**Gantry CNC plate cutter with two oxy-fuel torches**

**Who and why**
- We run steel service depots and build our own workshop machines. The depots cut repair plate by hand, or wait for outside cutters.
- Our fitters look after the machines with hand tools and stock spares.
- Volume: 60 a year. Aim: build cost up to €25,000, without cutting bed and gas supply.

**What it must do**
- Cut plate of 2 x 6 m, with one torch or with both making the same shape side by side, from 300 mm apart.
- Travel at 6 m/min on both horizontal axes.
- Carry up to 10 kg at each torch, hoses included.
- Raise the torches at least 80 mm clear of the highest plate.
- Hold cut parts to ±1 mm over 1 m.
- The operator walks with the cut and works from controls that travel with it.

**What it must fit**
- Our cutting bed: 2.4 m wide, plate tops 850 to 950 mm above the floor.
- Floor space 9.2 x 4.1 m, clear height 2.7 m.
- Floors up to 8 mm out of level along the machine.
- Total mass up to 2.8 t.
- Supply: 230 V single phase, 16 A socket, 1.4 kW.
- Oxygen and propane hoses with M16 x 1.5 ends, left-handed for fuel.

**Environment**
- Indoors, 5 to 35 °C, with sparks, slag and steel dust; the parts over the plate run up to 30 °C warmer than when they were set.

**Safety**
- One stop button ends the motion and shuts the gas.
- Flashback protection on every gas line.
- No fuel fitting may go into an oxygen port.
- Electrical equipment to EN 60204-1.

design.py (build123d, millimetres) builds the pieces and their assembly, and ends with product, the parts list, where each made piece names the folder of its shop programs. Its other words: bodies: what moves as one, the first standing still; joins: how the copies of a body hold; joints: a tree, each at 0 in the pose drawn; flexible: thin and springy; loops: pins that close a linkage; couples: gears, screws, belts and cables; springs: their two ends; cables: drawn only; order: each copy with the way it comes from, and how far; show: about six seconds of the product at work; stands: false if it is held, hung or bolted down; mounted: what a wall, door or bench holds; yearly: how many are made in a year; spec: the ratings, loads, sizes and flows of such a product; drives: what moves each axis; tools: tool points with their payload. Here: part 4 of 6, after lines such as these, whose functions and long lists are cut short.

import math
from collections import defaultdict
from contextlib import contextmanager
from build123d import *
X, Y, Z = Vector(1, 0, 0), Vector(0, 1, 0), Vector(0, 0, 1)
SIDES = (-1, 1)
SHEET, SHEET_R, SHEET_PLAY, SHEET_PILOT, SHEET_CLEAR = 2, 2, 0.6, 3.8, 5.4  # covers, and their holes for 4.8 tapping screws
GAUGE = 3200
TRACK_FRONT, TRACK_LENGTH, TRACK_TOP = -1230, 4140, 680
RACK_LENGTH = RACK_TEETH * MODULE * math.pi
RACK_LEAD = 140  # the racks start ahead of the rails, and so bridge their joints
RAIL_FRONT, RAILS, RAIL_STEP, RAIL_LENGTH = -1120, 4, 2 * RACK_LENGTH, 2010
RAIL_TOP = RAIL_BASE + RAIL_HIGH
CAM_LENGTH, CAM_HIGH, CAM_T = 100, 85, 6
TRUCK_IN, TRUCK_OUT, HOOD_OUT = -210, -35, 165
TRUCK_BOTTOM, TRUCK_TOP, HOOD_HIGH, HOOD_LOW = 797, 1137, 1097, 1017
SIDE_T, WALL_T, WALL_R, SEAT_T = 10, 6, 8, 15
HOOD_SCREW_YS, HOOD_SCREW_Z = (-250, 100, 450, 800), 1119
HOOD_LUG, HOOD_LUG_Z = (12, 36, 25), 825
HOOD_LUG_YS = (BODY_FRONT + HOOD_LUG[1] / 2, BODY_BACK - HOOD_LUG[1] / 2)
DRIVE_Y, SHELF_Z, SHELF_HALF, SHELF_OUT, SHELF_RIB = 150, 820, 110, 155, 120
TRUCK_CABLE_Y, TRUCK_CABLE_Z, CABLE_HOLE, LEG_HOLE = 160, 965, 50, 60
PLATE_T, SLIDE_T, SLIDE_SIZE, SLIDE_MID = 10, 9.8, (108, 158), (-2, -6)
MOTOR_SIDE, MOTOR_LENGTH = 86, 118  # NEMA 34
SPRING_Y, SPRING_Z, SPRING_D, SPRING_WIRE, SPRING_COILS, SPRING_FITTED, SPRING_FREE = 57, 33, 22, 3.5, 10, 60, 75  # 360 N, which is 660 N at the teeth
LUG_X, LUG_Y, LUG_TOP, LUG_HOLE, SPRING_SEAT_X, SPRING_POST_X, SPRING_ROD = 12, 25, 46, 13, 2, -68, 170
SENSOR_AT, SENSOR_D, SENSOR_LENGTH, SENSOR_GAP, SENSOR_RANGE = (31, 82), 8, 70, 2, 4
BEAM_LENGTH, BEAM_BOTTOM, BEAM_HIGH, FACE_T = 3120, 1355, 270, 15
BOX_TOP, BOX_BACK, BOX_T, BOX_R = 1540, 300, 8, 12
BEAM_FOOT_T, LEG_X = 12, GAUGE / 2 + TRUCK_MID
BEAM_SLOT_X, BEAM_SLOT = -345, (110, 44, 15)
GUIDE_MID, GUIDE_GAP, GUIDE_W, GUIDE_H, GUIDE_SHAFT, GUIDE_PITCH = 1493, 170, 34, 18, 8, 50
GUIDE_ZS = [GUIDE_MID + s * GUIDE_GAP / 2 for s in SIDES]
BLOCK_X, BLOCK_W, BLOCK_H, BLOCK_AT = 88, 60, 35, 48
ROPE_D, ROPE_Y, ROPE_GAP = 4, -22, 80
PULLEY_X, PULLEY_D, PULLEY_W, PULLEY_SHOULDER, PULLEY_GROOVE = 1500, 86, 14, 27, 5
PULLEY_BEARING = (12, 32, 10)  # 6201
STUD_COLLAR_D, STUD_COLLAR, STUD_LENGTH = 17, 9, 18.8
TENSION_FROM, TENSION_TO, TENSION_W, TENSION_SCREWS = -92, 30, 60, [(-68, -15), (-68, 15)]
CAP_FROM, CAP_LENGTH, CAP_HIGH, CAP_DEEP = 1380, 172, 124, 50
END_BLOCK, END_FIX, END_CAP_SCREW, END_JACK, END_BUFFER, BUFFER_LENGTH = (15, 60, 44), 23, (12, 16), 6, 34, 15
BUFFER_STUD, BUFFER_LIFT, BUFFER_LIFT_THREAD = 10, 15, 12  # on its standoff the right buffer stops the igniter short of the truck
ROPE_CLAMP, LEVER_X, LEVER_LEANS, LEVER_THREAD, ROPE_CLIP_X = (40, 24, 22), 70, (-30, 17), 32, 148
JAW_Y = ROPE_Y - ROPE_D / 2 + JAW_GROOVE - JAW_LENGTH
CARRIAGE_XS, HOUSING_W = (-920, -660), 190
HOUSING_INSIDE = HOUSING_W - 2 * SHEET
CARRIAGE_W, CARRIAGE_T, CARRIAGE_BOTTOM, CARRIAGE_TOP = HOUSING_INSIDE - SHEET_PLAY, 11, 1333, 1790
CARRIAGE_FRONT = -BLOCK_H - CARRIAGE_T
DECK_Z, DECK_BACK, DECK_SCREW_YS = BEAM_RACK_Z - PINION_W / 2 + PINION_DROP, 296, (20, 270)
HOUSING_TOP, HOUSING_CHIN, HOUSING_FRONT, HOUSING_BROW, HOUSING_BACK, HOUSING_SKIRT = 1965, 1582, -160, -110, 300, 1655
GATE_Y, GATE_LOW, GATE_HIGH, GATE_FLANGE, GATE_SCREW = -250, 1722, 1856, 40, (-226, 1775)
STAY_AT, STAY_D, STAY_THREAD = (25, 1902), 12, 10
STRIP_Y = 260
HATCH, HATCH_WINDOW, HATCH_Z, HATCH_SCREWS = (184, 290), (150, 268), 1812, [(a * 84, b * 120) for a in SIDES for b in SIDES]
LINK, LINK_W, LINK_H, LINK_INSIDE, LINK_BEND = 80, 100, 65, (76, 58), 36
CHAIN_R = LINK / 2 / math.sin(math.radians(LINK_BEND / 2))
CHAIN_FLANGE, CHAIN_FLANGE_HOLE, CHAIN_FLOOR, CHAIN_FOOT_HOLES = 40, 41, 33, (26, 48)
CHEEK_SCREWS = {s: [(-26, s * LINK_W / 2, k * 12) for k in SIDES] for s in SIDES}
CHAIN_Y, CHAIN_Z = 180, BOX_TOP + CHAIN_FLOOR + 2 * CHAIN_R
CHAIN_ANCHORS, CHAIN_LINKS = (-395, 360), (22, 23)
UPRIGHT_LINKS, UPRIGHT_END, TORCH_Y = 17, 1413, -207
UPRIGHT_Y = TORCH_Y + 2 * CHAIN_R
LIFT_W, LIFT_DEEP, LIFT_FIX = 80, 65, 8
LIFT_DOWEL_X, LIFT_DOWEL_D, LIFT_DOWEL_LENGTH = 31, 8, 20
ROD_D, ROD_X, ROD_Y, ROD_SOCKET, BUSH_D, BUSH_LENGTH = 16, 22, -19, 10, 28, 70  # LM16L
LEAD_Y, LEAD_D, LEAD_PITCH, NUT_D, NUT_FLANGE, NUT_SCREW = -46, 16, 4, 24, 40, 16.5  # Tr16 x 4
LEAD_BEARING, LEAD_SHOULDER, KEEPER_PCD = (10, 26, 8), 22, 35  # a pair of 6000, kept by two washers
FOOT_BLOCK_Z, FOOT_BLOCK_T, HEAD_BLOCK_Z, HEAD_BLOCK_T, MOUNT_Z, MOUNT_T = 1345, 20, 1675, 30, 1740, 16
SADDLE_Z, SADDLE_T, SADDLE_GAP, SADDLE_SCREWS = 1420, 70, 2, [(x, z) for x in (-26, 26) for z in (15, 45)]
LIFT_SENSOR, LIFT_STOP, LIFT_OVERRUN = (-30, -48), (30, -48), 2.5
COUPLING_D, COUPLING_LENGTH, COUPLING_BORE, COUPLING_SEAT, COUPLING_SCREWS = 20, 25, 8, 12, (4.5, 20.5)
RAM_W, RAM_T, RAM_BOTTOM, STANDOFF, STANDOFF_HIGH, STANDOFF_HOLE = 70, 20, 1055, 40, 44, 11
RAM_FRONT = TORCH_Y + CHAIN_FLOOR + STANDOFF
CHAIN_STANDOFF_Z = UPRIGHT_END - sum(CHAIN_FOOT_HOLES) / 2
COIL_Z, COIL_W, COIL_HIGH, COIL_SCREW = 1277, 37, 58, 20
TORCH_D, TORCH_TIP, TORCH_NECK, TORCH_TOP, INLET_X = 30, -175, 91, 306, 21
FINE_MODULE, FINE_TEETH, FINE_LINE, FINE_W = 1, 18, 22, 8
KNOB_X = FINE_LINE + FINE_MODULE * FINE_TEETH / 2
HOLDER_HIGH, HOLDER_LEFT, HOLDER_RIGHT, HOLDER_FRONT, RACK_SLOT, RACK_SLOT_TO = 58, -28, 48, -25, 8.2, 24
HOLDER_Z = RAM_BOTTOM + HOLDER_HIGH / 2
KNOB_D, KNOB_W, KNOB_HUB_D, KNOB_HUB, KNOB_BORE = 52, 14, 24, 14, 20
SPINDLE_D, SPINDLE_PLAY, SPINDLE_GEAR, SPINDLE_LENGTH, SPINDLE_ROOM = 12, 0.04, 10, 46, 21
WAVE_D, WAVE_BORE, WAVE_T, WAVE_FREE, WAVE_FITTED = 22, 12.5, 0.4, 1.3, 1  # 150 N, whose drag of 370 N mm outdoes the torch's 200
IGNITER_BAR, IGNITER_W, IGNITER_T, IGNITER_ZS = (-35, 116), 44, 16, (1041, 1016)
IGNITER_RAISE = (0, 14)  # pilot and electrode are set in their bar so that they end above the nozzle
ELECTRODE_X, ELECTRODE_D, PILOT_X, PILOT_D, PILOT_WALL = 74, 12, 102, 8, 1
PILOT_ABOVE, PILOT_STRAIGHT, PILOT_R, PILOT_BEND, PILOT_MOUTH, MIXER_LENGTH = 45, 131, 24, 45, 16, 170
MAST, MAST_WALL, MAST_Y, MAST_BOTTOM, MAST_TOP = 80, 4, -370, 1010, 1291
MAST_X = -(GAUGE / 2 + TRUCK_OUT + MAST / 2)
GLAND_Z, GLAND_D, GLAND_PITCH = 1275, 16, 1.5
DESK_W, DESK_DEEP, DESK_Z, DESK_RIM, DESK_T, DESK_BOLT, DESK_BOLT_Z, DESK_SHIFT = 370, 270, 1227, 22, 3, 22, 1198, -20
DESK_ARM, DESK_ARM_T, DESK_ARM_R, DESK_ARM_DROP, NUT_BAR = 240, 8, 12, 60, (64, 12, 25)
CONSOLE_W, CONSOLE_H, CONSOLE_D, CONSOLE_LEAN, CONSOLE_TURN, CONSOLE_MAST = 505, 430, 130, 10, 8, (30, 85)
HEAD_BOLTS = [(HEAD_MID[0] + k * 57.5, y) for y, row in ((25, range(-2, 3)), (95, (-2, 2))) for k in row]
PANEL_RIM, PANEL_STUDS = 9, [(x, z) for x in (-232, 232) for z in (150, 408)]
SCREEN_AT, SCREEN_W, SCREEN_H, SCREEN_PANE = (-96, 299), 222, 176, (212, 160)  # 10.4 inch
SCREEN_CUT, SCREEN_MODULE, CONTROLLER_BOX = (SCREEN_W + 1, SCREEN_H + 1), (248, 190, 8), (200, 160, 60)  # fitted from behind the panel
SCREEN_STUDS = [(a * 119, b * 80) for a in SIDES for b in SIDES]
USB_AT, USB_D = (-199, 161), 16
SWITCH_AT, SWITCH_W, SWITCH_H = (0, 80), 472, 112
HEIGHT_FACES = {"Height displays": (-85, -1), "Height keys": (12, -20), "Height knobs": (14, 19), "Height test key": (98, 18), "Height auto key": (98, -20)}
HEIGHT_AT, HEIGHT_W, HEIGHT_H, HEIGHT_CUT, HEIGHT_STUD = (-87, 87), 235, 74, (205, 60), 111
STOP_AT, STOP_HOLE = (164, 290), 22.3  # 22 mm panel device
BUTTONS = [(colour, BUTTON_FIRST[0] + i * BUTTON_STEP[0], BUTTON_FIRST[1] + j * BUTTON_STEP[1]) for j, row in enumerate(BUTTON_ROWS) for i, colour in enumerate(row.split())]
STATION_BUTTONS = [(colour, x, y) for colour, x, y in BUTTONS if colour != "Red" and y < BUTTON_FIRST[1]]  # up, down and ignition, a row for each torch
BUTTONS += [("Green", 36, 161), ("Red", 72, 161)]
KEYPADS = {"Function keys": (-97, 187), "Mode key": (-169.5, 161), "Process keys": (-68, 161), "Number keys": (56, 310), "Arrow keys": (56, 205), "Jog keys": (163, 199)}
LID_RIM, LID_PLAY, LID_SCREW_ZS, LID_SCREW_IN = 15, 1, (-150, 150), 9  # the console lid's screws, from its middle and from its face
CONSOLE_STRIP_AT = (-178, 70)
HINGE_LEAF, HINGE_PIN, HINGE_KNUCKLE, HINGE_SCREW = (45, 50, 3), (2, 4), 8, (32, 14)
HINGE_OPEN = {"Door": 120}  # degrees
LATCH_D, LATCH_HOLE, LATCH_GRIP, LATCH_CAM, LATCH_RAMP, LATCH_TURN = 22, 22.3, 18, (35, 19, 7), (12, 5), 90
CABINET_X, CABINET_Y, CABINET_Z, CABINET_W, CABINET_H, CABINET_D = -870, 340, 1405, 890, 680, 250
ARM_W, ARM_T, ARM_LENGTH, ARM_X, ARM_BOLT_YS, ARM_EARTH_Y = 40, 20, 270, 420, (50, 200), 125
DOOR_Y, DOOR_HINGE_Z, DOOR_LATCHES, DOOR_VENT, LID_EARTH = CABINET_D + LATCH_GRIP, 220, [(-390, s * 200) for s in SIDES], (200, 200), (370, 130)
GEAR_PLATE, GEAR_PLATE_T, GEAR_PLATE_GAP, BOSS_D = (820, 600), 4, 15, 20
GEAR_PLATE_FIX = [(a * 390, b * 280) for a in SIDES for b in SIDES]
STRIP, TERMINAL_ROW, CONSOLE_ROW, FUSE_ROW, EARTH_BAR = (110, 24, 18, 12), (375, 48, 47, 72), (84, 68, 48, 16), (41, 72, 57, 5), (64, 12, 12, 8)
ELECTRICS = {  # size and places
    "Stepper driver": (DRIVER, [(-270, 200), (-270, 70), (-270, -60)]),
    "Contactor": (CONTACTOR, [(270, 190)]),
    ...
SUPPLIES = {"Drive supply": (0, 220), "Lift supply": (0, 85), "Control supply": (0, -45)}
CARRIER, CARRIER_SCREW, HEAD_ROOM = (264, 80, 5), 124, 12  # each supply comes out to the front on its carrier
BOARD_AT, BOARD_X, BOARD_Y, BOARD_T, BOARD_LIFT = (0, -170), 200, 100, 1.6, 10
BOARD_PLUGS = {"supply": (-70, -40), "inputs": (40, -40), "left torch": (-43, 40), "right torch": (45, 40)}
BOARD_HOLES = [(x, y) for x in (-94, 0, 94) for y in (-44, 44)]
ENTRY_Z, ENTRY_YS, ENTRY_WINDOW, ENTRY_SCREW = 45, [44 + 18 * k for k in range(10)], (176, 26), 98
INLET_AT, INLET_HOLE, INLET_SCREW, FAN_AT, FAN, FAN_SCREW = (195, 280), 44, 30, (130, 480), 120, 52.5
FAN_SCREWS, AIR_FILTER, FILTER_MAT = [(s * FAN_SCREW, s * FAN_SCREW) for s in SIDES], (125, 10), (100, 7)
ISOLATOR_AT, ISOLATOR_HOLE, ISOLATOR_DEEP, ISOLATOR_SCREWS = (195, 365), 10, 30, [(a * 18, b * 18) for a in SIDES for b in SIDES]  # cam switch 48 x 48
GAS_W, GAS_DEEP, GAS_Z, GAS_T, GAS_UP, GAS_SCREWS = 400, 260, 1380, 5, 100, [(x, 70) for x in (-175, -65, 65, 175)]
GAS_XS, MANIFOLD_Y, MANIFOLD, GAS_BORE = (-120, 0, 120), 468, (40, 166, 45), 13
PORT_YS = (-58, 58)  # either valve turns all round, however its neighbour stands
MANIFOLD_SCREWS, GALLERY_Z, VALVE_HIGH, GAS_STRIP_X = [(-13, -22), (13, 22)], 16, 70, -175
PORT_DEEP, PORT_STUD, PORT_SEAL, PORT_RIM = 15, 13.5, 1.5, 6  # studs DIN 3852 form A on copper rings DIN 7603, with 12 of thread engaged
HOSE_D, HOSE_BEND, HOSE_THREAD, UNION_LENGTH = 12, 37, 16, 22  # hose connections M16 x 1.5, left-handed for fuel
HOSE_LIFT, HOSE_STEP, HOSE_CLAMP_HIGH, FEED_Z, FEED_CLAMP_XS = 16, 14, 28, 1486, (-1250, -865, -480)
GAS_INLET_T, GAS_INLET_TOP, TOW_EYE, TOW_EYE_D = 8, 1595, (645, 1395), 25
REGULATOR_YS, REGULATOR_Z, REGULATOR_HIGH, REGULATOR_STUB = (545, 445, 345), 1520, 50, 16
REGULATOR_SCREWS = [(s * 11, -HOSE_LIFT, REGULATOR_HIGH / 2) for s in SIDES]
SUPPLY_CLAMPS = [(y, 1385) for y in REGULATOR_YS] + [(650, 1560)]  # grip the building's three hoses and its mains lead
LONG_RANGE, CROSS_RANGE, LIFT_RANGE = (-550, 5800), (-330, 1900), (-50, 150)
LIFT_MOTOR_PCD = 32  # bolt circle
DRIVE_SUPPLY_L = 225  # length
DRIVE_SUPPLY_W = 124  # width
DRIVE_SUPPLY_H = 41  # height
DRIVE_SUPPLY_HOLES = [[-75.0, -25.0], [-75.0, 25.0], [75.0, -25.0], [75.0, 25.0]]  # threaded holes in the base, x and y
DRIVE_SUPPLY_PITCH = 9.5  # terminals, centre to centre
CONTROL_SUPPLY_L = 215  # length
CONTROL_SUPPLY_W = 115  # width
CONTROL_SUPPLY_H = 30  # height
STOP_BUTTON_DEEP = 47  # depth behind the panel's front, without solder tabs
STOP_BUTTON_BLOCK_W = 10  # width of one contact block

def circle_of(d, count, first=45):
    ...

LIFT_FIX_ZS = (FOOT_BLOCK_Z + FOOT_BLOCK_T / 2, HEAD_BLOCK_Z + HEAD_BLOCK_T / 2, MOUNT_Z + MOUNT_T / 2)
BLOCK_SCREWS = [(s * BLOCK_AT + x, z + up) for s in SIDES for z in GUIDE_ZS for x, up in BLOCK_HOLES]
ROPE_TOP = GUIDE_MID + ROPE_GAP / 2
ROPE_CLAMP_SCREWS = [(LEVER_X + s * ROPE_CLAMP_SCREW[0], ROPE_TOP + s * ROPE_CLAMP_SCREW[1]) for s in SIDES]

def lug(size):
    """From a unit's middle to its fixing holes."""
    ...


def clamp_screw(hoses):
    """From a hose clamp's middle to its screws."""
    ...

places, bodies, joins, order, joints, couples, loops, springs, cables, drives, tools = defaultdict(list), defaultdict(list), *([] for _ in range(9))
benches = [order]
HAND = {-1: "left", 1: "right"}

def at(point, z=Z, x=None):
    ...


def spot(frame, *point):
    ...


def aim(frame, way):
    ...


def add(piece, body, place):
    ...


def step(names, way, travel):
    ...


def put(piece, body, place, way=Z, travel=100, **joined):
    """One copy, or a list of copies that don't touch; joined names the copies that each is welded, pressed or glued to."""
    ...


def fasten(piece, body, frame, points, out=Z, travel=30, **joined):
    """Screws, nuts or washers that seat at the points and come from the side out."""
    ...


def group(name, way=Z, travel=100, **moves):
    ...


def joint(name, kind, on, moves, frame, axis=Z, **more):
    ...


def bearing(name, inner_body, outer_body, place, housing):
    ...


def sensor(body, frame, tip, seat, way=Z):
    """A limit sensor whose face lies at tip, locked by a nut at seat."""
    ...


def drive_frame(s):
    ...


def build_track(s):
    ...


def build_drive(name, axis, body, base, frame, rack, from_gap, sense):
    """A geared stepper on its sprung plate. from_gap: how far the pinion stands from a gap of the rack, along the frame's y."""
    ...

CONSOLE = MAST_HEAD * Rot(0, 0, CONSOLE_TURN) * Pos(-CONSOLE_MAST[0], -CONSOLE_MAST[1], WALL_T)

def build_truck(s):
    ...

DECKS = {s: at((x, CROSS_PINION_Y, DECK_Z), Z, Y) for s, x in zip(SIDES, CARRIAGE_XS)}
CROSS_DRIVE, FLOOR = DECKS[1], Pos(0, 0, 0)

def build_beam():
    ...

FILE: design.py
def build_lift(hand, x, plate):
    carriage, lift, screw = f"{hand} carriage", f"{hand} lift", f"{hand} lead screw"
    frame = Pos(x, CARRIAGE_FRONT, 0)
    line = frame * Pos(0, LEAD_Y, 0)

    def fix(z):
        """Two dowels, in a hole and a slot, line a block up on the faced plate, and two screws hold it."""
        fasten("Lift dowel", carriage, frame, [(s * LIFT_DOWEL_X, CARRIAGE_T - LIFT_DOWEL_LENGTH, z) for s in SIDES], Y, press=[plate])
        fasten("Cap screw M6x25", carriage, frame, [(s * LIFT_FIX, CARRIAGE_T, z) for s in SIDES], Y)

    put("Lift foot", carriage, frame * Pos(0, 0, FOOT_BLOCK_Z), -Y)
    fix(LIFT_FIX_ZS[0])
    put("Guide rod", carriage, [frame * Pos(s * ROD_X, ROD_Y, FOOT_BLOCK_Z + FOOT_BLOCK_T - ROD_SOCKET) for s in SIDES])
    with group(f"{hand} saddle", travel=400):
        saddle = put("Lift saddle", lift, frame * Pos(0, 0, SADDLE_Z))
        put("Ball bush", lift, [frame * Pos(s * ROD_X, ROD_Y, SADDLE_Z) for s in SIDES], glue=[saddle])  # retaining compound
        nut, spindle = step([add("Lead nut", lift, line * Pos(0, 0, SADDLE_Z + SADDLE_T)), add("Lead screw", screw, line * Pos(0, 0, HEAD_BLOCK_Z))], Z, 130)
        fasten("Cap screw M4x16", lift, line, [(s * NUT_SCREW, 0, SADDLE_Z + SADDLE_T + 8) for s in SIDES])
    top = HEAD_BLOCK_Z + HEAD_BLOCK_T
    with group(f"{hand} lift head", travel=130):
        head = put("Lift head", carriage, frame * Pos(0, 0, HEAD_BLOCK_Z))
        for k in (2, 1):
            bearing("Screw bearing", screw, carriage, line * Pos(0, 0, top - k * LEAD_BEARING[2]), head)
        fasten("Large washer M4", carriage, line * Pos(0, 0, top), circle_of(KEEPER_PCD, 2))
        fasten("Button screw M4x8", carriage, line * Pos(0, 0, top + 1), circle_of(KEEPER_PCD, 2))
    fix(LIFT_FIX_ZS[1])
    fasten("Lock nut", screw, line, [(0, 0, top)])
    sensor(carriage, frame * Pos(*LIFT_SENSOR), (0, 0, SADDLE_Z + SADDLE_T + LIFT_RANGE[1] + SENSOR_RANGE), (0, 0, top))
    sensor(carriage, frame * Pos(*LIFT_SENSOR), (0, 0, SADDLE_Z + LIFT_RANGE[0] - SENSOR_RANGE), (0, 0, FOOT_BLOCK_Z), -Z)
    for k, length, seat, end in ((-1, 30, FOOT_BLOCK_Z, SADDLE_Z + LIFT_RANGE[0]), (1, 70, top, SADDLE_Z + SADDLE_T + LIFT_RANGE[1])):  # stops, short of the sensors' faces
        fasten("Nut M6", carriage, frame, [(*LIFT_STOP, seat)], k * Z)
        fasten(f"Bolt M6x{length}", carriage, frame, [(*LIFT_STOP, end + k * (LIFT_OVERRUN + length))], k * Z, length + 5)
    sleeve_at, flange = line * Pos(0, 0, top + COUPLING_SEAT), line * at((0, 0, MOUNT_Z + MOUNT_T), -Z, -Y)
    put("Coupling", screw, sleeve_at)
    fasten("Set screw M4x6", screw, sleeve_at, [(0, 1 - COUPLING_D / 2, COUPLING_SCREWS[0])], -Y)
    with group(f"{hand} lift motor"):
        put("Motor mount", carriage, frame * Pos(0, 0, MOUNT_Z))
        _, *motor = step([add("Lift motor", carriage, flange), add("Lift gearbox", carriage, flange), add("Lift motor shaft", screw, flange)], Z, 40)
        fasten("Cap screw M4x22", carriage, line * Pos(0, 0, MOUNT_Z), circle_of(LIFT_MOTOR_PCD, 4), -Z)
    fix(LIFT_FIX_ZS[2])
    fasten("Set screw M4x6", screw, sleeve_at, [(0, 1 - COUPLING_D / 2, COUPLING_SCREWS[1])], -Y)
    joint(f"Z {hand}", "slide", carriage, lift, frame * Pos(0, ROD_Y, SADDLE_Z + SADDLE_T / 2), range=LIFT_RANGE)
    joint(screw, "hinge", carriage, screw, line * Pos(0, 0, LIFT_FIX_ZS[1]))
    couples.append({"follows": screw, "drive": f"Z {hand}", "ratio": -360 / LEAD_PITCH, "between": [spindle, nut], "unit": True})
    # 0.8 N m at about 350 rpm on a lead of 4 at an efficiency of 0.33; the screw locks itself
    drives.append({"joint": f"Z {hand}", "by": motor, "rated": 400, "peak": 800, "speed": 23, "brake": False})


def build_carriage(s, x):
    body, frame = f"{HAND[s]} carriage", Pos(x, 0, 0)
    blocks = [frame * at((k * BLOCK_AT, 0, z), -Y, X) for k in SIDES for z in GUIDE_ZS]
    with group(body, X, BEAM_LENGTH / 2 - x + 150):
        plate = put("Carriage plate", body, frame * Pos(0, CARRIAGE_FRONT, GUIDE_MID))
        deck = put("Carriage deck", body, frame * Pos(0, 0, DECK_Z), Y, weld=[plate])
        if s > 0:
            put("Spring post", body, CROSS_DRIVE * Pos(SPRING_POST_X, SPRING_Y, SPRING_Z), weld=[deck])
        with group(f"{HAND[s]} rope clamp", Y):
            put("Rope clamp", body, frame * Pos(LEVER_X, -BLOCK_H, ROPE_TOP))
            put("Rope pad", body, frame * at((LEVER_X, JAW_Y, ROPE_TOP), Y, X), -Y, 20)
        put("Guide block", body, blocks, Y)
        fasten("Carriage screw", body, frame, [(a, CARRIAGE_FRONT, z) for a, z in BLOCK_SCREWS + ROPE_CLAMP_SCREWS], -Y)
        build_lift(HAND[s], x, plate)
    put("Terminal strip", body, frame * Pos(0, STRIP_Y, DECK_Z))
    fasten("Button screw M4x8", body, frame, [(k * lug(STRIP), STRIP_Y, DECK_Z + 2) for k in SIDES])
    sensor(body, DECKS[s] * Pos(*SENSOR_AT), (0, 0, BOX_TOP + CAM_HIGH + SENSOR_GAP - DECK_Z), (0, 0, 0))
    return deck


def chain_foot(piece, screw, body, frame, floor):
    put(piece, body, frame, aim(frame, -floor * Z))
    fasten(screw, body, frame, [(x, 0, floor * LINK_INSIDE[1] / 2) for x in CHAIN_FOOT_HOLES], -floor * Z, 60)

def build_torch(s, x, bar_z):
    lift, torch, knob = (f"{HAND[s]} {name}" for name in ("lift", "torch", "knob"))
    ram, frame = Pos(x, RAM_FRONT, 0), Pos(x, TORCH_Y, HOLDER_Z)
    axle = frame * at((KNOB_X, SPINDLE_GEAR / 2, 0), -Y, X)
    hub = frame * at((KNOB_X, HOLDER_FRONT - WAVE_FITTED, 0), -Y, X)
    with group(f"{HAND[s]} ram", -Y, 60):
        put("Ram", lift, ram * Pos(0, 0, RAM_BOTTOM))
        put("Standoff block", lift, [ram * Pos(0, -STANDOFF / 2, z) for z in (HOLDER_Z, CHAIN_STANDOFF_Z)], -Y)
        chain_foot("Lift chain foot", "Button screw M6x55", lift, at((x, TORCH_Y, UPRIGHT_END), -Y, -Z), -1)
        with group(f"{HAND[s]} holder", -Y):
            put("Torch holder", lift, frame)
            barrel = put("Torch", torch, frame, Z, 220)
            spindle = put("Knob spindle", knob, axle, Y)
            put("Wave washer", lift, hub * Pos(0, 0, -(WAVE_FITTED + WAVE_FREE) / 2), -Y, 25)
            put("Knob", knob, hub, -Y)
            fasten("Set screw M4x6", knob, hub, [(KNOB_HUB_D / 2 - 0.02, 0, KNOB_HUB / 2)], X)
            wing = put("Wing screw", lift, frame * at((0.03 - TORCH_D / 2, 0, 0), -X, Y), -X)
        fasten("Cap screw M6x70", lift, ram, [(0, RAM_T, HOLDER_Z + k * STANDOFF_HOLE) for k in SIDES], Y, 75)
        for k, piece in zip(SIDES, ("Spark generator", "Pilot valve")):
            here = ram * Pos(k * (RAM_W + COIL_W) / 2, RAM_T / 2, COIL_Z)
            put(piece, lift, here, k * X)
            fasten("Cap screw M4x45", lift, here, [(k * COIL_W / 2, 0, h * COIL_SCREW) for h in SIDES], k * X, 50)
        here, raised = Pos(x, TORCH_Y, bar_z), Pos(x, TORCH_Y, bar_z + IGNITER_RAISE[s > 0])
        put("Igniter bar", torch, here, -Z, 160)
        fasten("Set screw M5x8", torch, here, [(0, TORCH_D / 2 + 7.98, 0)], Y, 15)
        tube = put("Pilot tube", torch, raised * Pos(PILOT_X, 0, PILOT_ABOVE), -Z, 85)
        fasten("Set screw M5x16", torch, here, [(PILOT_X, PILOT_D / 2 + 16, 0)], Y, 22)
        put("Electrode", torch, raised * Pos(ELECTRODE_X, 0, 0), -Z, 90)
        fasten("Set screw M5x16", torch, here, [(ELECTRODE_X, ELECTRODE_D / 2 + 15.98, 0)], Y, 20)
        put("Pilot mixer", torch, raised * Pos(PILOT_X, 0, PILOT_ABOVE), Z, 20, crimp=[tube])  # a nut squeezes a ferrule onto the tube
    fasten("Cap screw M6x30", lift, ram, [(a, 0, SADDLE_Z + z) for a, z in SADDLE_SCREWS], -Y, 35)
    joint(torch, "slide", lift, torch, frame, range=[HOLDER_HIGH / 2 - TORCH_NECK, RAM_BOTTOM - bar_z - IGNITER_T / 2], holds_by=[wing, barrel])
    joint(knob, "hinge", lift, knob, axle)
    couples.append({"follows": knob, "drive": torch, "ratio": -math.degrees(2 / FINE_MODULE / FINE_TEETH), "between": [spindle, barrel]})
    tools.append({"on": barrel, "at": spot(frame, 0, 0, TORCH_TIP), "payload_kg": 10})


def build_housing(s, x, lean):
    body, frame = f"{HAND[s]} carriage", Pos(x, 0, 0)
    with group(f"{HAND[s]} housing", travel=330):
        wrap = put("Housing wrap", body, frame * Pos(0, 0, HOUSING_TOP))
        for k in SIDES:
            put("Housing side", body, frame * Pos(k * (HOUSING_W - SHEET) / 2, 0, DECK_Z), k * X, weld=[wrap])
        put("Housing stay", body, frame * at((0, *STAY_AT), X), -Z, 280)
        for k in SIDES:
            fasten("Button screw M5x10", body, frame, [(k * HOUSING_W / 2, *STAY_AT)], k * X, 15)
    for k in SIDES:
        fasten("Button screw M5x10", body, frame, [(k * HOUSING_W / 2, y, DECK_Z - PLATE_T / 2) for y in DECK_SCREW_YS], k * X, 15)
    hatch = frame * at((0, HOUSING_BACK, HATCH_Z), Y, X)
    put("Housing hatch", body, hatch, Y, 25)
    fasten("Tapping screw", body, hatch * Pos(0, 0, SHEET), HATCH_SCREWS, travel=20)
    with group(f"{HAND[s]} gate", -Y, 60):
        gate = put("Chain gate", body, frame * Pos(0, GATE_Y, GATE_LOW))
        for k in SIDES:
            fasten("Clinch nut", body, frame, [(k * (HOUSING_INSIDE / 2 - SHEET), *GATE_SCREW)], -k * X, press=[gate])
    for k, piece in zip(SIDES, ("Button screw M6x10", "Thumb screw")):
        fasten(piece, body, frame, [(k * HOUSING_W / 2, *GATE_SCREW)], k * X, 15)
    put("Clamp lever", body, frame * at((LEVER_X, JAW_Y - LEVER_THREAD, ROPE_TOP), -Y, X) * Rot(0, 0, lean), -Y, 16)


def build_pulley(s):
    name, frame = f"{HAND[s]} pulley", at((s * PULLEY_X, 0, GUIDE_MID), -Y, s * X)
    wall, hub = CAP_FROM - PULLEY_X, PLATE_T + STUD_COLLAR
    with group(name, -Y):
        pulley = put("Pulley", name, frame * Pos(0, 0, -ROPE_Y))
        ring = bearing("Pulley bearing", "gantry", name, frame * Pos(0, 0, hub), pulley)
        put("Pulley stud", "gantry", frame * Pos(0, 0, PLATE_T), Y, press=[ring])
        put("Tension slide", "gantry", frame, Y)
        fasten("Large washer M6", "gantry", frame, [(0, 0, hub + PULLEY_BEARING[2])])
        fasten("Cap screw M6x30", "gantry", frame, [(0, 0, hub + PULLEY_BEARING[2] + 1.6)], travel=35)
    fasten("Button screw M8x25", "gantry", frame * Pos(0, 0, PLATE_T), TENSION_SCREWS)
    here = frame * Pos(wall + SHEET + END_BLOCK[0] / 2, 0, 0)
    put("End block", "gantry", here, -Y)
    fasten("Button screw M6x55", "gantry", here, [(0, k * END_FIX, END_BLOCK[2]) for k in SIDES], travel=60)
    fasten("Set screw M6x25", "gantry", frame, [(TENSION_FROM - 25, 0, END_JACK)], -X)
    put("Pulley cover", "gantry", frame * at((wall + CAP_LENGTH / 2, 0, CAP_DEEP), -Z, X), -Y)
    fasten("Button screw M5x10", "gantry", frame, [(wall, k * END_CAP_SCREW[0], END_CAP_SCREW[1]) for k in SIDES], -X)
    seat = wall
    if s > 0:
        fasten("Buffer standoff", "gantry", frame, [(wall, 0, END_BUFFER)], -X)
        seat -= BUFFER_LIFT
    fasten("Buffer", "gantry", frame, [(seat, 0, END_BUFFER)], -X)
    joint(name, "hinge", "gantry", name, Pos(s * PULLEY_X, ROPE_Y, GUIDE_MID), Y)


@contextmanager
def door(name, kind, hinges, latches, hook):
    """Builds a door aside, hooks its cams behind their keeper by the length of hook, and screws on its friction hinges."""
    out, locks = aim(latches[0], Z), {f"{name} latch {k}": frame for k, frame in enumerate(latches, 1)}
    free = aim(latches[0], -X) * hook
    with group(name, path=[free, free + out * 100]):
        yield
        pairs = [step([add("Latch housing", name, frame), add("Latch knob", lock, frame)], out, 25) for lock, frame in locks.items()]
        put("Latch nut", name, latches, -out, 20)
        for lock, frame in locks.items():
            put("Latch cam", lock, frame, -out, 25)
    reach, half = HINGE_SCREW
    for frame in hinges:
        hinge = step([add(f"{kind} hinge base", "gantry", frame), add(f"{kind} hinge leaf", name, frame)], out, 60)
        fasten("Tapping screw", "gantry", frame, [(HINGE_LEAF[2], -reach, s * half) for s in SIDES], X, 20)
        fasten("Tapping screw", name, frame, [(-reach, HINGE_LEAF[2], s * half) for s in SIDES], Y, 20)
    joint(name, "hinge", "gantry", name, hinges[0] * Pos(*HINGE_PIN), -Z, range=[0, HINGE_OPEN[kind]], after=dict.fromkeys(locks, LATCH_TURN), holds_by=hinge)
    for (lock, frame), pair in zip(locks.items(), pairs):
        joint(lock, "hinge", name, lock, frame, range=[0, LATCH_TURN], holds_by=pair)


PANEL = CONSOLE * at((0, -SHEET, 0), -Y, X)
CONSOLE_STRIP = CONSOLE * at((*CONSOLE_STRIP_AT, SHEET), Z, -X)


def build_console():
    back, front, up = aim(CONSOLE, Y), aim(CONSOLE, -Y), aim(CONSOLE, Z)
    desk = Pos(MAST_X, MAST_Y - MAST / 2, 0)
    fasten("Post gland", "gantry", FLOOR, [(MAST_X - MAST / 2, MAST_Y, GLAND_Z)], -X)
    with group("console shelf", -Y):
        arm = put("Shelf arm", "gantry", desk * Pos(0, 0, DESK_Z))
        put("Console shelf", "gantry", desk * Pos(DESK_SHIFT, -DESK_DEEP / 2 - 1, DESK_Z), weld=[arm])
    for piece, t in (("Washer M8", 0), ("Button screw M8x25", 1.6)):
        fasten(piece, "gantry", desk, [(s * DESK_BOLT, -DESK_ARM_T - t, DESK_BOLT_Z) for s in SIDES], -Y)
    put("Console case", "gantry", CONSOLE * at((0, 0, CONSOLE_H / 2), Y, X), up)
    fasten("Cap screw M6x16", "gantry", CONSOLE * Pos(0, 0, -WALL_T), HEAD_BOLTS, -Z, 20)
    fasten("Large washer M6", "gantry", CONSOLE * Pos(0, 0, SHEET), HEAD_BOLTS)
    fasten("Nut M6", "gantry", CONSOLE * Pos(0, 0, SHEET + 1.6), HEAD_BOLTS)
    fasten("Console grommet", "gantry", CONSOLE, [(*CONSOLE_MAST, -WALL_T)])
    put("Console terminals", "gantry", CONSOLE_STRIP, up)
    fasten("Button screw M4x8", "gantry", CONSOLE_STRIP, [(s * lug(CONSOLE_ROW), 0, -SHEET) for s in SIDES], -Z, 12)
    fasten("Nut M4", "gantry", CONSOLE_STRIP, [(s * lug(CONSOLE_ROW), 0, 2) for s in SIDES])
    behind = PANEL * Pos(0, 0, -SHEET)
    with group("console panel", front):
        panel = put("Console panel", "gantry", behind)
        put("Clinch stud", "gantry", [PANEL * at(p, -Z) for p in PANEL_STUDS], front, press=[panel])
        put("Switch frame", "gantry", PANEL * Pos(*SWITCH_AT), front, glue=[panel])
        screen, height = PANEL * Pos(*SCREEN_AT), PANEL * Pos(*HEIGHT_AT)
        put("Screen stud", "gantry", [screen * at(p, -Z) for p in SCREEN_STUDS], front, press=[panel])
        step([add("Controller", "gantry", screen), add("Screen", "gantry", screen * Pos(0, 0, 3))], back, 30)
        fasten("Nut M4", "gantry", behind * Pos(*SCREEN_AT, -SCREEN_MODULE[2]), SCREEN_STUDS, -Z)
        put("USB socket", "gantry", PANEL * Pos(*USB_AT), front, 30)
        fasten("Thin nut M16x1.5", "gantry", behind, [USB_AT], -Z)
        step([add("Height controller", "gantry", height), *[add(piece, "gantry", height * Pos(*p, 3)) for piece, p in HEIGHT_FACES.items()]], front, 60)
        fasten("Nut M4", "gantry", behind * Pos(*HEIGHT_AT), [(s * HEIGHT_STUD, 0) for s in SIDES], -Z)
        for piece, p in KEYPADS.items():
            put(piece, "gantry", PANEL * Pos(*p), front, glue=[panel])
        for colour in sorted({b[0] for b in BUTTONS}):
            fasten(f"{colour} button", "gantry", PANEL, [b[1:] for b in BUTTONS if b[0] == colour])
        fasten("Thin nut M12x0.75", "gantry", behind, [b[1:] for b in BUTTONS], -Z)
        fasten("Stop disc", "gantry", PANEL, [STOP_AT])
        stop = PANEL * Pos(*STOP_AT, 1)
        step([add("Stop button", "gantry", stop), add("Stop button head", "gantry", stop)], front, 30)
        put("Stop button nut", "gantry", PANEL * Pos(*STOP_AT), back, 30)
        put("Stop button contacts", "gantry", stop, back, 30)
    nuts = [add("Nut M4", "gantry", behind * Pos(0, 0, -SHEET) * at(p, -Z)) for p in PANEL_STUDS]
    benches[-1].append({"put": nuts, "path": [back * 150, back * 150 + up * 450]})  # down between case and beam, then forward
    put("Console lid", "gantry", CONSOLE * at((0, CONSOLE_D, CONSOLE_H / 2), -Y, X), back)  # on hinges it would strike the beam
    for s in SIDES:
        fasten("Tapping screw", "gantry", CONSOLE, [(s * CONSOLE_W / 2, CONSOLE_D - LID_SCREW_IN, CONSOLE_H / 2 + z) for z in LID_SCREW_ZS], s * X, 20)


CABINET = Pos(CABINET_X, CABINET_Y, CABINET_Z)
GEAR = CABINET * at((0, SHEET + GEAR_PLATE_GAP + GEAR_PLATE_T, CABINET_H / 2), Y, -X)
FAN_SIDE, ENTRY_SIDE = (CABINET * at((x, 0, 0), X, Y) for x in (-CABINET_W / 2, CABINET_W / 2 - SHEET))
BOARD = GEAR * Pos(*BOARD_AT, BOARD_LIFT)
LID = CABINET * at((0, DOOR_Y, CABINET_H / 2), -Y, X)
FRAME_EARTH, COVER_EARTH = CABINET * at((ARM_X, ARM_EARTH_Y, SHEET), Z, -X), LID * at((*LID_EARTH, SHEET), Z, -Y)
ISOLATOR = FAN_SIDE * at(ISOLATOR_AT, -Z, X)
GAS_STRIP = at((GAS_STRIP_X, MANIFOLD_Y, GAS_Z), Z, Y)
REGULATORS = [at((-BEAM_LENGTH / 2 - HOSE_LIFT, y, REGULATOR_Z), Z, Y) for y in REGULATOR_YS]
OXYGEN = ("Manifold", "Port seal", "Gas valve", "Hose union", "Regulator", "Inlet arrestor")
FUEL = ("Fuel manifold", "Fuel seal", "Fuel valve", "Fuel union", "Fuel regulator", "Fuel arrestor")
GAS_LINES, GAS_COLOURS = (OXYGEN, OXYGEN, FUEL), ("blue", "blue", "red")


def earth_point(body, frame, fastener):
    """A ring terminal for one wire, on a spot that is kept free of paint."""
    put("Earth tag", body, frame, aim(frame, Z), 30)
    fasten("Toothed washer", body, frame, [(0, 0, 1)])
    fasten(fastener, body, frame, [(0, 0, 1.5)])


def air_filter(body, frame, screw):
    step([add("Air filter", body, frame), add("Filter mat", body, frame)], aim(frame, Z), 30)
    fasten(screw, body, frame * Pos(0, 0, AIR_FILTER[1]), FAN_SCREWS)


def build_cabinet():
    with group("cabinet"):
        shell = put("Cabinet shell", "gantry", CABINET)
        fasten("Plate boss", "gantry", GEAR * Pos(0, 0, -GEAR_PLATE_GAP - GEAR_PLATE_T), GEAR_PLATE_FIX, weld=[shell])
        sides = [put("Cabinet fan side", "gantry", FAN_SIDE, -X, weld=[shell]), put("Cabinet entry side", "gantry", ENTRY_SIDE, X, weld=[shell])]
        put("Door frame", "gantry", CABINET * at((0, CABINET_D, CABINET_H / 2), Y, X), Y, weld=[shell, *sides])
        put("Mains inlet", "gantry", FAN_SIDE * at(INLET_AT, -Z, X), -X)
        fasten("Tapping screw", "gantry", FAN_SIDE * Pos(*INLET_AT, -4), [(s * INLET_SCREW, 0) for s in SIDES], -Z)
        put("Fan", "gantry", FAN_SIDE * Pos(*FAN_AT, SHEET), X, 60)
        air_filter("gantry", FAN_SIDE * at(FAN_AT, -Z, Y), "Cap screw M4x22")
        switch = put("Main switch", "gantry", ISOLATOR, X, 60)
        _, knob = step([add("Main switch plate", "gantry", ISOLATOR), add("Main switch knob", "main switch", ISOLATOR)], -X, 30)
        fasten("Cap screw M4x16", "gantry", ISOLATOR * Pos(0, 0, 5), ISOLATOR_SCREWS)
        joint("main switch", "hinge", "gantry", "main switch", ISOLATOR, range=[0, 90], holds_by=[switch, knob])
        entry = ENTRY_SIDE * Pos(CABINET_D / 2, ENTRY_Z, SHEET)
        put("Entry plate", "gantry", entry, X)
        fasten("Tapping screw", "gantry", entry, [(s * ENTRY_SCREW, 0, 6) for s in SIDES])
    bolts = [(s * ARM_X, y) for s in SIDES for y in ARM_BOLT_YS]
    fasten("Large washer M8", "gantry", CABINET * Pos(0, 0, SHEET), bolts)
    fasten("Bolt M8x16", "gantry", CABINET * Pos(0, 0, SHEET + 2), bolts)
    earth_point("gantry", FRAME_EARTH, "Button screw M4x8")
    with group("electrical plate", Y, 260):
        put("Mounting plate", "gantry", GEAR)
        for piece, (size, spots) in ELECTRICS.items():
            put(piece, "gantry", [GEAR * Pos(*p) for p in spots], Y)
            fasten("Button screw M4x8", "gantry", GEAR, [(x + s * lug(size), y, 2) for x, y in spots for s in SIDES])
        for piece, p in SUPPLIES.items():
            here = GEAR * Pos(*p)
            with group(piece.lower(), Y, 60):
                put("Supply carrier", "gantry", here)
                step([add(name, "gantry", here * Pos(0, 0, GEAR_PLATE_T)) for name in (piece, f"{piece} cover")], Y, 60)
                fasten("Toothed washer", "gantry", here, DRIVE_SUPPLY_HOLES, -Z)
                fasten("Button screw M4x8", "gantry", here * Pos(0, 0, -0.5), DRIVE_SUPPLY_HOLES, -Z)
            fasten("Button screw M4x8", "gantry", here, [(s * CARRIER_SCREW, 0, GEAR_PLATE_T) for s in SIDES])
        fasten("Board standoff", "gantry", GEAR * Pos(*BOARD_AT), BOARD_HOLES)
        put("Relay board", "gantry", BOARD, Y)
        fasten("Cap screw M3x6", "gantry", BOARD * Pos(0, 0, BOARD_T), BOARD_HOLES)
    fasten("Cap screw M6x16", "gantry", GEAR, GEAR_PLATE_FIX)
    hinges = [CABINET * Pos(CABINET_W / 2, DOOR_Y, CABINET_H / 2 + s * DOOR_HINGE_Z) for s in SIDES]
    with door("cabinet door", "Door", hinges, [LID * at(p, -Z, -X) for p in DOOR_LATCHES], 12):
        leaf = put("Cabinet lid", "cabinet door", LID)
        put("Door gasket", "cabinet door", LID * Pos(0, 0, SHEET), -Y, glue=[leaf])
        fasten("Button screw M4x8", "cabinet door", LID, [LID_EARTH], -Z)
        earth_point("cabinet door", COVER_EARTH, "Nut M4")
        air_filter("cabinet door", LID * at(DOOR_VENT, -Z, Y), "Cap screw M4x16")
        fasten("Nut M4", "cabinet door", LID * Pos(*DOOR_VENT, SHEET), FAN_SCREWS)


def hose_clamps(piece, hoses, frames):
    """A spanner reaches the hexagon heads from the side, behind the cabinet too."""
    put(piece, "gantry", frames, aim(frames[0], Z), 40)
    for frame in frames:
        fasten("Bolt M5x35", "gantry", frame, [(0, s * clamp_screw(hoses), HOSE_CLAMP_HIGH) for s in SIDES], travel=40)


def build_gas_inlet():
    for frame, (*_, regulator, arrestor) in zip(REGULATORS, GAS_LINES):
        put(regulator, "gantry", frame, -X)
        fasten("Button screw M6x16", "gantry", frame * Pos(0, -GAS_INLET_T), REGULATOR_SCREWS, -Y, 20)
        put(arrestor, "gantry", frame * Pos(0, 0, -REGULATOR_STUB), -Z, 15)
    hose_clamps("Supply clamp", 1, [at((-BEAM_LENGTH / 2, y, z), -X, Z) for y, z in SUPPLY_CLAMPS])
    hose_clamps("Feed clamp", 3, [at((x, BOX_BACK, FEED_Z), Y, X) for x in FEED_CLAMP_XS])


def build_gas_panel():
    frame = Pos(0, BOX_BACK, GAS_Z)
    put("Gas tray", "gantry", frame, Y)
    fasten("Button screw M6x12", "gantry", frame, [(x, GAS_T, z) for x, z in GAS_SCREWS], Y)
    put("Terminal strip", "gantry", GAS_STRIP)
    fasten("Button screw M4x8", "gantry", GAS_STRIP, [(s * lug(STRIP), 0, 2) for s in SIDES])
    for x, (block_piece, seal, valve, union, *_) in zip(GAS_XS, GAS_LINES):
        here = Pos(x, MANIFOLD_Y, GAS_Z)
        with group(f"gas block at {x}"):
            put(block_piece, "gantry", here)
            for piece, port in [(valve, here * Pos(0, y, MANIFOLD[2])) for y in PORT_YS] + [(union, here * at((0, -MANIFOLD[1] / 2, GALLERY_Z), -Y, X))]:
                put(seal, "gantry", port, aim(port, Z), 20)
                put(piece, "gantry", port * Pos(0, 0, PORT_SEAL), aim(port, Z), 20)
        fasten("Cap screw M5x50", "gantry", here * Pos(0, 0, MANIFOLD[2]), MANIFOLD_SCREWS, travel=55)


def chain_pins(links, reach):
    """The pins (along, across) of a chain that runs out, round its bend and back, to end at reach."""
    def laid(run):
        def along(s):
            turn = min(max((s - run) / CHAIN_R, 0), math.pi)
            return complex(min(s, run) + CHAIN_R * math.sin(turn) - max(s - run - math.pi * CHAIN_R, 0), CHAIN_R * (1 - math.cos(turn)))
        s, pins = 0, [0j]
        for _ in range(links):
            for _ in range(7):
                s += LINK - abs(along(s) - pins[-1])
            pins.append(along(s))
        return pins
    run = (links * LINK - math.pi * CHAIN_R + reach) / 2
    for _ in range(6):
        run -= (laid(run)[-1].real - reach) / 2
    return laid(run)


def chain_headings(pins):
    return [abs(math.degrees(math.atan2((b - a).imag, (b - a).real))) for a, b in zip(pins, pins[1:])] + [180]


def chain_bends(pins):
    headings = [0, *chain_headings(pins)]
    return [b - a for a, b in zip(headings, headings[1:])]


chains = {}


def build_chain(name, frame, links, reach, ends, axis, sense, onward):
    """A chain between its ends, a flange on a carriage and a foot. reach grows by sense for each mm of the axis; the hinges count onward from the flange, or back."""
    pins = chain_pins(links, reach)
    frames = [frame * Pos(p.real, 0, -p.imag) * Rot(0, h, 0) for p, h in zip(pins, chain_headings(pins))]
    row, bends = [ends[0], *(f"{name} link {k + 1}" for k in range(links)), ends[1]], chain_bends(pins)
    put("Chain flange", ends[0], frame, aim(frame, X))
    fasten("Tapping screw", ends[0], frame, [(4 - CHAIN_FLANGE, 0, s * CHAIN_FLANGE_HOLE) for s in SIDES], X, 20)
    for s, screws in CHEEK_SCREWS.items():
        fasten("Button screw M4x6", ends[0], frame, screws, s * Y, 10)
    for k in reversed(range(links)):
        benches[-1].append({"put": [add("Chain link", row[k + 1], frames[k])], "in_place": "opened"})  # the cheeks spring over the next link's pins
    *hinges, last = range(links + 1)[::onward]
    for k in hinges:
        joint(f"{name} pin {k}", "hinge", *row[k:k + 2][::onward], frames[k], onward * Y, range=[round(-1 - bends[k], 1), round(LINK_BEND + 1 - bends[k], 1)], limp=True)
    loops.append({"between": row[last:last + 2][::onward], "at": frames[last].position, "axis": aim(frame, Y)})
    chains[name] = {"names": row[1:-1], "frames": frames, "bends": bends, "hinges": hinges, "reach": reach, "axis": axis, "sense": sense}


STATIONS = list(zip(SIDES, CARRIAGE_XS))
ALONG_RACK = DRIVE_Y - RAIL_FRONT + RACK_LEAD
long_motors = []
for side in SIDES:
    rail_racks = build_track(side)
    drive_shelf = build_truck(side)
    long_motors.append(build_drive(f"{HAND[side]} X", "X", "gantry", drive_shelf, drive_frame(side), rail_racks[int(ALONG_RACK / RACK_LENGTH)], side * ALONG_RACK, side))
    sensor("gantry", drive_frame(side) * Pos(*SENSOR_AT), (0, 0, TRACK_TOP + CAM_HIGH + SENSOR_GAP - SHELF_Z), (0, 0, 0))
    put(f"{HAND[side].title()} hood", "gantry", Pos(side * GAUGE / 2, 0, TRUCK_BOTTOM), side * X, 220)
    fasten("Button screw M6x10", "gantry", FLOOR, [(side * (GAUGE / 2 + TRUCK_OUT + SHEET), y, HOOD_SCREW_Z) for y in HOOD_SCREW_YS], side * X)
    fasten("Button screw M6x10", "gantry", FLOOR, [(side * (GAUGE / 2 + HOOD_OUT), y, HOOD_LUG_Z) for y in HOOD_LUG_YS], side * X)
beam_racks = build_beam()
for (side, station), bar_z, lean in zip(STATIONS, IGNITER_ZS, LEVER_LEANS):
    carriage_deck = build_carriage(side, station)
    if side > 0:
        cross_motor = build_drive("Y", "Y", "right carriage", carriage_deck, CROSS_DRIVE, beam_racks[0], -station, -1)
    build_torch(side, station, bar_z)
    build_housing(side, station, lean)
for side in SIDES:
    build_pulley(side)
put("Rope clip", "right carriage", at((CARRIAGE_XS[0] + ROPE_CLIP_X, ROPE_Y, ROPE_TOP), -Y, X), -Y, 300)
build_gas_inlet()
build_cabinet()
build_gas_panel()
for (side, station), anchor_x, link_count in zip(STATIONS, CHAIN_ANCHORS, CHAIN_LINKS):
    hand, start = HAND[side], station + side * (HOUSING_W / 2 + CHAIN_FLANGE)
    chain_foot("Beam chain foot", "Button screw M6x10", "gantry", at((anchor_x, CHAIN_Y, BOX_TOP + CHAIN_FLOOR), -Z, -side * X), 1)
    build_chain(f"{hand} beam chain", at((start, CHAIN_Y, CHAIN_Z), Z, side * X), link_count, side * (anchor_x - start), (f"{hand} carriage", "gantry"), "Y", -side, 1)
    start = HOUSING_TOP + CHAIN_FLANGE
    build_chain(f"{hand} lift chain", at((station, UPRIGHT_Y, start), Y, Z), UPRIGHT_LINKS, UPRIGHT_END - start, (f"{hand} carriage", f"{hand} lift"), f"Z {hand}", 1, -1)
build_console()

joint("X", "slide", "track", "gantry", Pos(0, DRIVE_Y, RAIL_TOP), Y, range=LONG_RANGE, lifts_off=True)  # its weight keeps the gantry on the rails
joint("Y", "slide", "gantry", "right carriage", Pos(CARRIAGE_XS[1], -GUIDE_H, GUIDE_MID), X, range=CROSS_RANGE)
joint("Y second", "slide", "gantry", "left carriage", Pos(CARRIAGE_XS[0], -GUIDE_H, GUIDE_MID), X, range=CROSS_RANGE)
joints[:] = joints[-3:] + joints[:-3]
couples.append({"follows": "Y second", "drive": "Y", "ratio": 1, "cable": True})  # both levers clamp the rope; with one slack the spacing is set by hand
# Each stepper runs at half of its 8.5 N m, through 5:1 at an efficiency of 0.95, on a pinion of 20 radius: 1000 N.
# X has two, in step; its rating is that of both, though only the left one is named
drives[:0] = [{"joint": "X", "by": long_motors[0], "rated": 2000, "peak": 3200, "speed": 100, "brake": False},
              {"joint": "Y", "by": cross_motor, "rated": 1000, "peak": 1600, "speed": 100, "brake": False}]


def run(body, d, corners, radius=None):
    """Points and directions along straight runs with round corners."""
    points = [Vector(c) for c in corners]
    ways = [(b - a).normalized() for a, b in zip(points, points[1:])]
    through = [[body, points[0], ways[0]]]
    for p, a, b in zip(points[1:], ways, ways[1:]):
        half, r = math.radians(a.get_angle(b)) / 2, radius or 3.4 * d
        reach = r * math.tan(half)
        through += [[body, p - a * reach, a], [body, p + (b - a).normalized() * (r / math.cos(half) - r), (a + b).normalized()], [body, p + b * reach, b]]
    through.append([body, points[-1], ways[-1]])
    return [p for p, q in zip(through, through[1:]) if (p[1] - q[1]).length > 0.5] + through[-1:]


def lane(name, across, out, back=False):
    """The way through a chain, from the carriage outward or back."""
    chain = chains[name]
    through = [[body, spot(frame, LINK / 2, across, out), aim(frame, -X if back else X)] for body, frame in zip(chain["names"], chain["frames"])]
    return through[::-1] if back else through


def cable(d, colour, through):
    cables.append({"d": d, "finish": colour if colour == "steel" else f"{colour} plastic", "through": through})


def terminal(frame, size, k):
    return spot(frame, (k + 0.5) * size[0] / size[3] - size[0] / 2, 5 - size[1] / 2, size[2])


def unit(name, k, which=0):
    if name in SUPPLIES:  # a supply's wires go in from the side, under its terminal cover
        x, y, z = (DRIVE_SUPPLY_L, DRIVE_SUPPLY_W, DRIVE_SUPPLY_H) if name == "Drive supply" else (CONTROL_SUPPLY_L, CONTROL_SUPPLY_W, CONTROL_SUPPLY_H)
        return [spot(GEAR * Pos(*SUPPLIES[name], GEAR_PLATE_T), x / 2 + out, 3 - y / 2 + (k + 0.5) * DRIVE_SUPPLY_PITCH, z - 13) for out in (-2, 26)]
    size, spots = ELECTRICS[name]
    return terminal(GEAR * Pos(*spots[which]), size, k)


def row(k):
    """Terminals 0 to 5 serve the X sensors, 6 to 12 the valves, 13 to 36 the two stations, 37 and 38 the stop button, 39 to 68 the console."""
    return unit("Terminal row", k)


def plug(name):
    return spot(BOARD, *BOARD_PLUGS[name], BOARD_T)


def bridge(d, colour, a, b, out, high):
    """A wire that arches from one terminal to another; each is a point, or the points that lead away from it."""
    a, b = (end if isinstance(end, list) else [end] for end in (a, b))
    level = max(a[-1].dot(out), b[-1].dot(out)) + high
    cable(d, colour, run("gantry", d, [*a, *(p + out * (level - p.dot(out)) for p in (a[-1], b[-1])), *b[::-1]]))


def leave(k, start, x):
    """From a terminal in the cabinet through hole k of the entry plate, as far as x."""
    y, z, wall, level = CABINET_Y + ENTRY_YS[k], CABINET_Z + ENTRY_Z, CABINET_X + CABINET_W / 2, CABINET_Y + 140 + 10 * k
    return [start, (start.X, level, start.Z), (wall - 60, y, z), (x, y, z)]


def wire_cabinet():
    inlet, fan = spot(FAN_SIDE, *INLET_AT, 25), spot(FAN_SIDE, *FAN_AT, SHEET + 24)
    line, load = (spot(ISOLATOR, 0, s * 10, -SHEET - ISOLATOR_DEEP) for s in (1, -1))
    earth, floor = unit("Earth bar", 0), spot(FRAME_EARTH, 18, 0, 3)
    cable(4, "green", run("gantry", 4, [earth, (earth.X, floor.Y, earth.Z), (earth.X, floor.Y, floor.Z), floor]))
    earth, cover = unit("Earth bar", 2), spot(COVER_EARTH, 18, 0, 3)
    sill = Vector(cover.X, CABINET_Y + CABINET_D - 20, earth.Z)
    bight = [["gantry", sill + Vector(-60, 0, 240), Z], ["cabinet door", cover, Z]]  # slack for the open door
    cable(4, "green", run("gantry", 4, [earth, (earth.X, sill.Y, sill.Z), sill, sill + Z * 60]) + bight)
    bridge(8, "black", inlet + Y * 8, line, X, 40)
    for d, colour, a, b in ((8, "black", load, unit("Breaker", 3)), (4, "green", inlet - Y * 8, unit("Earth bar", 7)), (3, "red", fan, unit("Fuse row", 4))):
        cable(d, colour, run("gantry", d, [a, a + X * 60, (b.X, a.Y, b.Z), b]))
    runs = [(7, "black", unit("Breaker", 0), unit("Mains filter", 4)), (7, "black", unit("Mains filter", 1), unit("Contactor", 5)),
            (6, "black", unit("Mains filter", 0), unit("Control supply", 8)), (7, "black", unit("Contactor", 2), unit("Drive supply", 8)),
            (6, "black", unit("Contactor", 3), unit("Lift supply", 8)), (6, "red", unit("Control supply", 0), unit("Fuse row", 2)),
            (5, "red", unit("Fuse row", 0), row(68)), (4, "red", unit("Fuse row", 1), row(71)), (5, "red", unit("Fuse row", 3), unit("Contactor", 4)),
            (5, "red", unit("Contactor", 1), plug("supply")), (4, "orange", row(38), unit("Contactor", 0)),
            (6, "grey", row(62), plug("inputs")), (6, "blue", plug("left torch"), row(7)), (6, "blue", plug("right torch"), row(11))]
    runs += [(4, "green", unit("Earth bar", 3 + k), unit(name, 6)) for k, name in enumerate(SUPPLIES)]
    for k in range(3):
        runs += [(6, "red", unit("Drive supply", k), unit("Stepper driver", 11, k)), (4, "grey", row(40 + 2 * k), unit("Stepper driver", 5 + 2 * k, k))]
    for k in range(2):
        runs += [(6, "red", unit("Lift supply", k), unit("Lift driver", 9, k)), (6, "blue", unit("Lift driver", 0, k), row(14 + 12 * k)), (4, "grey", row(47 + 2 * k), unit("Lift driver", 5, k))]
    for k, (d, colour, a, b) in enumerate(runs):
        bridge(d, colour, a, b, Y, 44 + 8 * (k % 4))


def wire_gas_panel():
    end, z = terminal(GAS_STRIP, STRIP, 6), CABINET_Z + ENTRY_Z
    cable(8, "black", run("gantry", 8, leave(9, row(9), end.X - 12) + [(end.X - 12, end.Y, z), end]))
    for k, x in enumerate(GAS_XS):
        for s, y in zip(SIDES, PORT_YS):
            coil, end = Vector(x + 34, MANIFOLD_Y + y + s * 15, GAS_Z + MANIFOLD[2] + PORT_SEAL + 25), terminal(GAS_STRIP, STRIP, 5.5 + s * (3.5 + k))
            out = coil + Y * s * (16 + 5 * k)
            cable(4, "black", run("gantry", 4, [coil, out, (end.X, out.Y, out.Z), end]))
        outlet, back, level = spot(REGULATORS[k], 0, 0, REGULATOR_HIGH + REGULATOR_STUB), BOX_BACK + HOSE_LIFT, FEED_Z + (k - 1) * HOSE_STEP
        feed = [outlet, outlet + Z * 40, outlet + Vector(70, 0, 40), (FEED_CLAMP_XS[0] - 120, back, level), (x, back, level), (x, back, GAS_Z + GALLERY_Z)]
        cable(HOSE_D, GAS_COLOURS[k], run("gantry", HOSE_D, [*feed, (x, MANIFOLD_Y - MANIFOLD[1] / 2 - PORT_SEAL - UNION_LENGTH, GAS_Z + GALLERY_Z)], HOSE_BEND))

def wire_trucks():
    z, slot = CABINET_Z + ENTRY_Z, [BEAM_SLOT_X - 28 + 14 * k for k in range(6)]
    down = lambda k, s, y, low: [(slot[k], y, z), (s * LEG_X, y, z), (s * LEG_X, y, low)]
    up = lambda y, low, high: [(-LEG_X, y, low), (MAST_X, y, low), (MAST_X, y, high)]
    rise, back = aim(CONSOLE, Z), aim(CONSOLE, Y)
    end = terminal(CONSOLE_STRIP, CONSOLE_ROW, 0)
    cable(12, "grey", run("gantry", 12, leave(0, row(55), slot[0]) + down(0, -1, TRUCK_CABLE_Y + 14, TRUCK_CABLE_Z - 13) + up(MAST_Y - 6, TRUCK_CABLE_Z - 13, MAST_TOP + 115) + [end + rise * 55, end]))
    end = spot(PANEL, STOP_AT[0] + STOP_BUTTON_BLOCK_W / 2, STOP_AT[1], 1 - STOP_BUTTON_DEEP)
    cable(6, "orange", run("gantry", 6, leave(1, row(37), slot[1]) + down(1, -1, TRUCK_CABLE_Y + 2, TRUCK_CABLE_Z + 12) + up(MAST_Y + 8, TRUCK_CABLE_Z + 12, MAST_TOP + 90) + [end + back * 45, end]))
    for k, s in zip((2, 3), SIDES):
        socket = spot(drive_frame(s), -MOTOR_SIDE / 2 - 10, 0, TRUCK_CABLE_Z - SHELF_Z)
        cable(8, "black", run("gantry", 8, leave(k, unit("Stepper driver", k - 2, 4 - k), slot[k]) + down(k, s, DRIVE_Y, TRUCK_CABLE_Z) + [socket]))
        eye, inside, y, high = spot(drive_frame(s), *SENSOR_AT), s * (GAUGE / 2 - 12), TRUCK_CABLE_Y - 4, TRUCK_CABLE_Z + 12
        cable(4, "black", run("gantry", 4, leave(k + 2, row(3 + 2 * s), slot[k + 2]) + down(k + 2, s, y, high)
                              + [(inside, y, high), (inside, eye.Y, high), (eye.X, eye.Y, high), (eye.X, eye.Y, TRACK_TOP + CAM_HIGH + SENSOR_GAP + SENSOR_LENGTH)]))
    rear = -CONTROLLER_BOX[2]
    for d, k, end in ((8, 8, spot(PANEL, SCREEN_AT[0] - 40, SCREEN_AT[1] - 50, rear)), (5, 4, spot(PANEL, HEIGHT_AT[0], HEIGHT_AT[1] + 15, -45))):
        start = terminal(CONSOLE_STRIP, CONSOLE_ROW, k)
        cable(d, "grey", run("gantry", d, [start, start + rise * 22, end + back * 32, end]))
    for k, (_, x, y) in enumerate(STATION_BUTTONS):
        end = terminal(CONSOLE_STRIP, CONSOLE_ROW, 10 + k)
        bridge(2.5, "red", spot(PANEL, x, y, -22), [end, end + rise * (35 - 3 * k)], back, 18)
    inputs = [(*b[1:], -22) for b in BUTTONS if b not in STATION_BUTTONS]
    for k, (x, y, deep) in enumerate(inputs + [(*USB_AT, -22)] + [(*p, -5) for p in KEYPADS.values()] + [(STOP_AT[0] - STOP_BUTTON_BLOCK_W / 2, STOP_AT[1], 1 - STOP_BUTTON_DEEP)]):
        bridge(2.5, "red", spot(PANEL, x, y, deep), spot(PANEL, SCREEN_AT[0] + 80, SCREEN_AT[1] - 65 + 5 * k, rear), back, 14 + 3 * (k % 5))
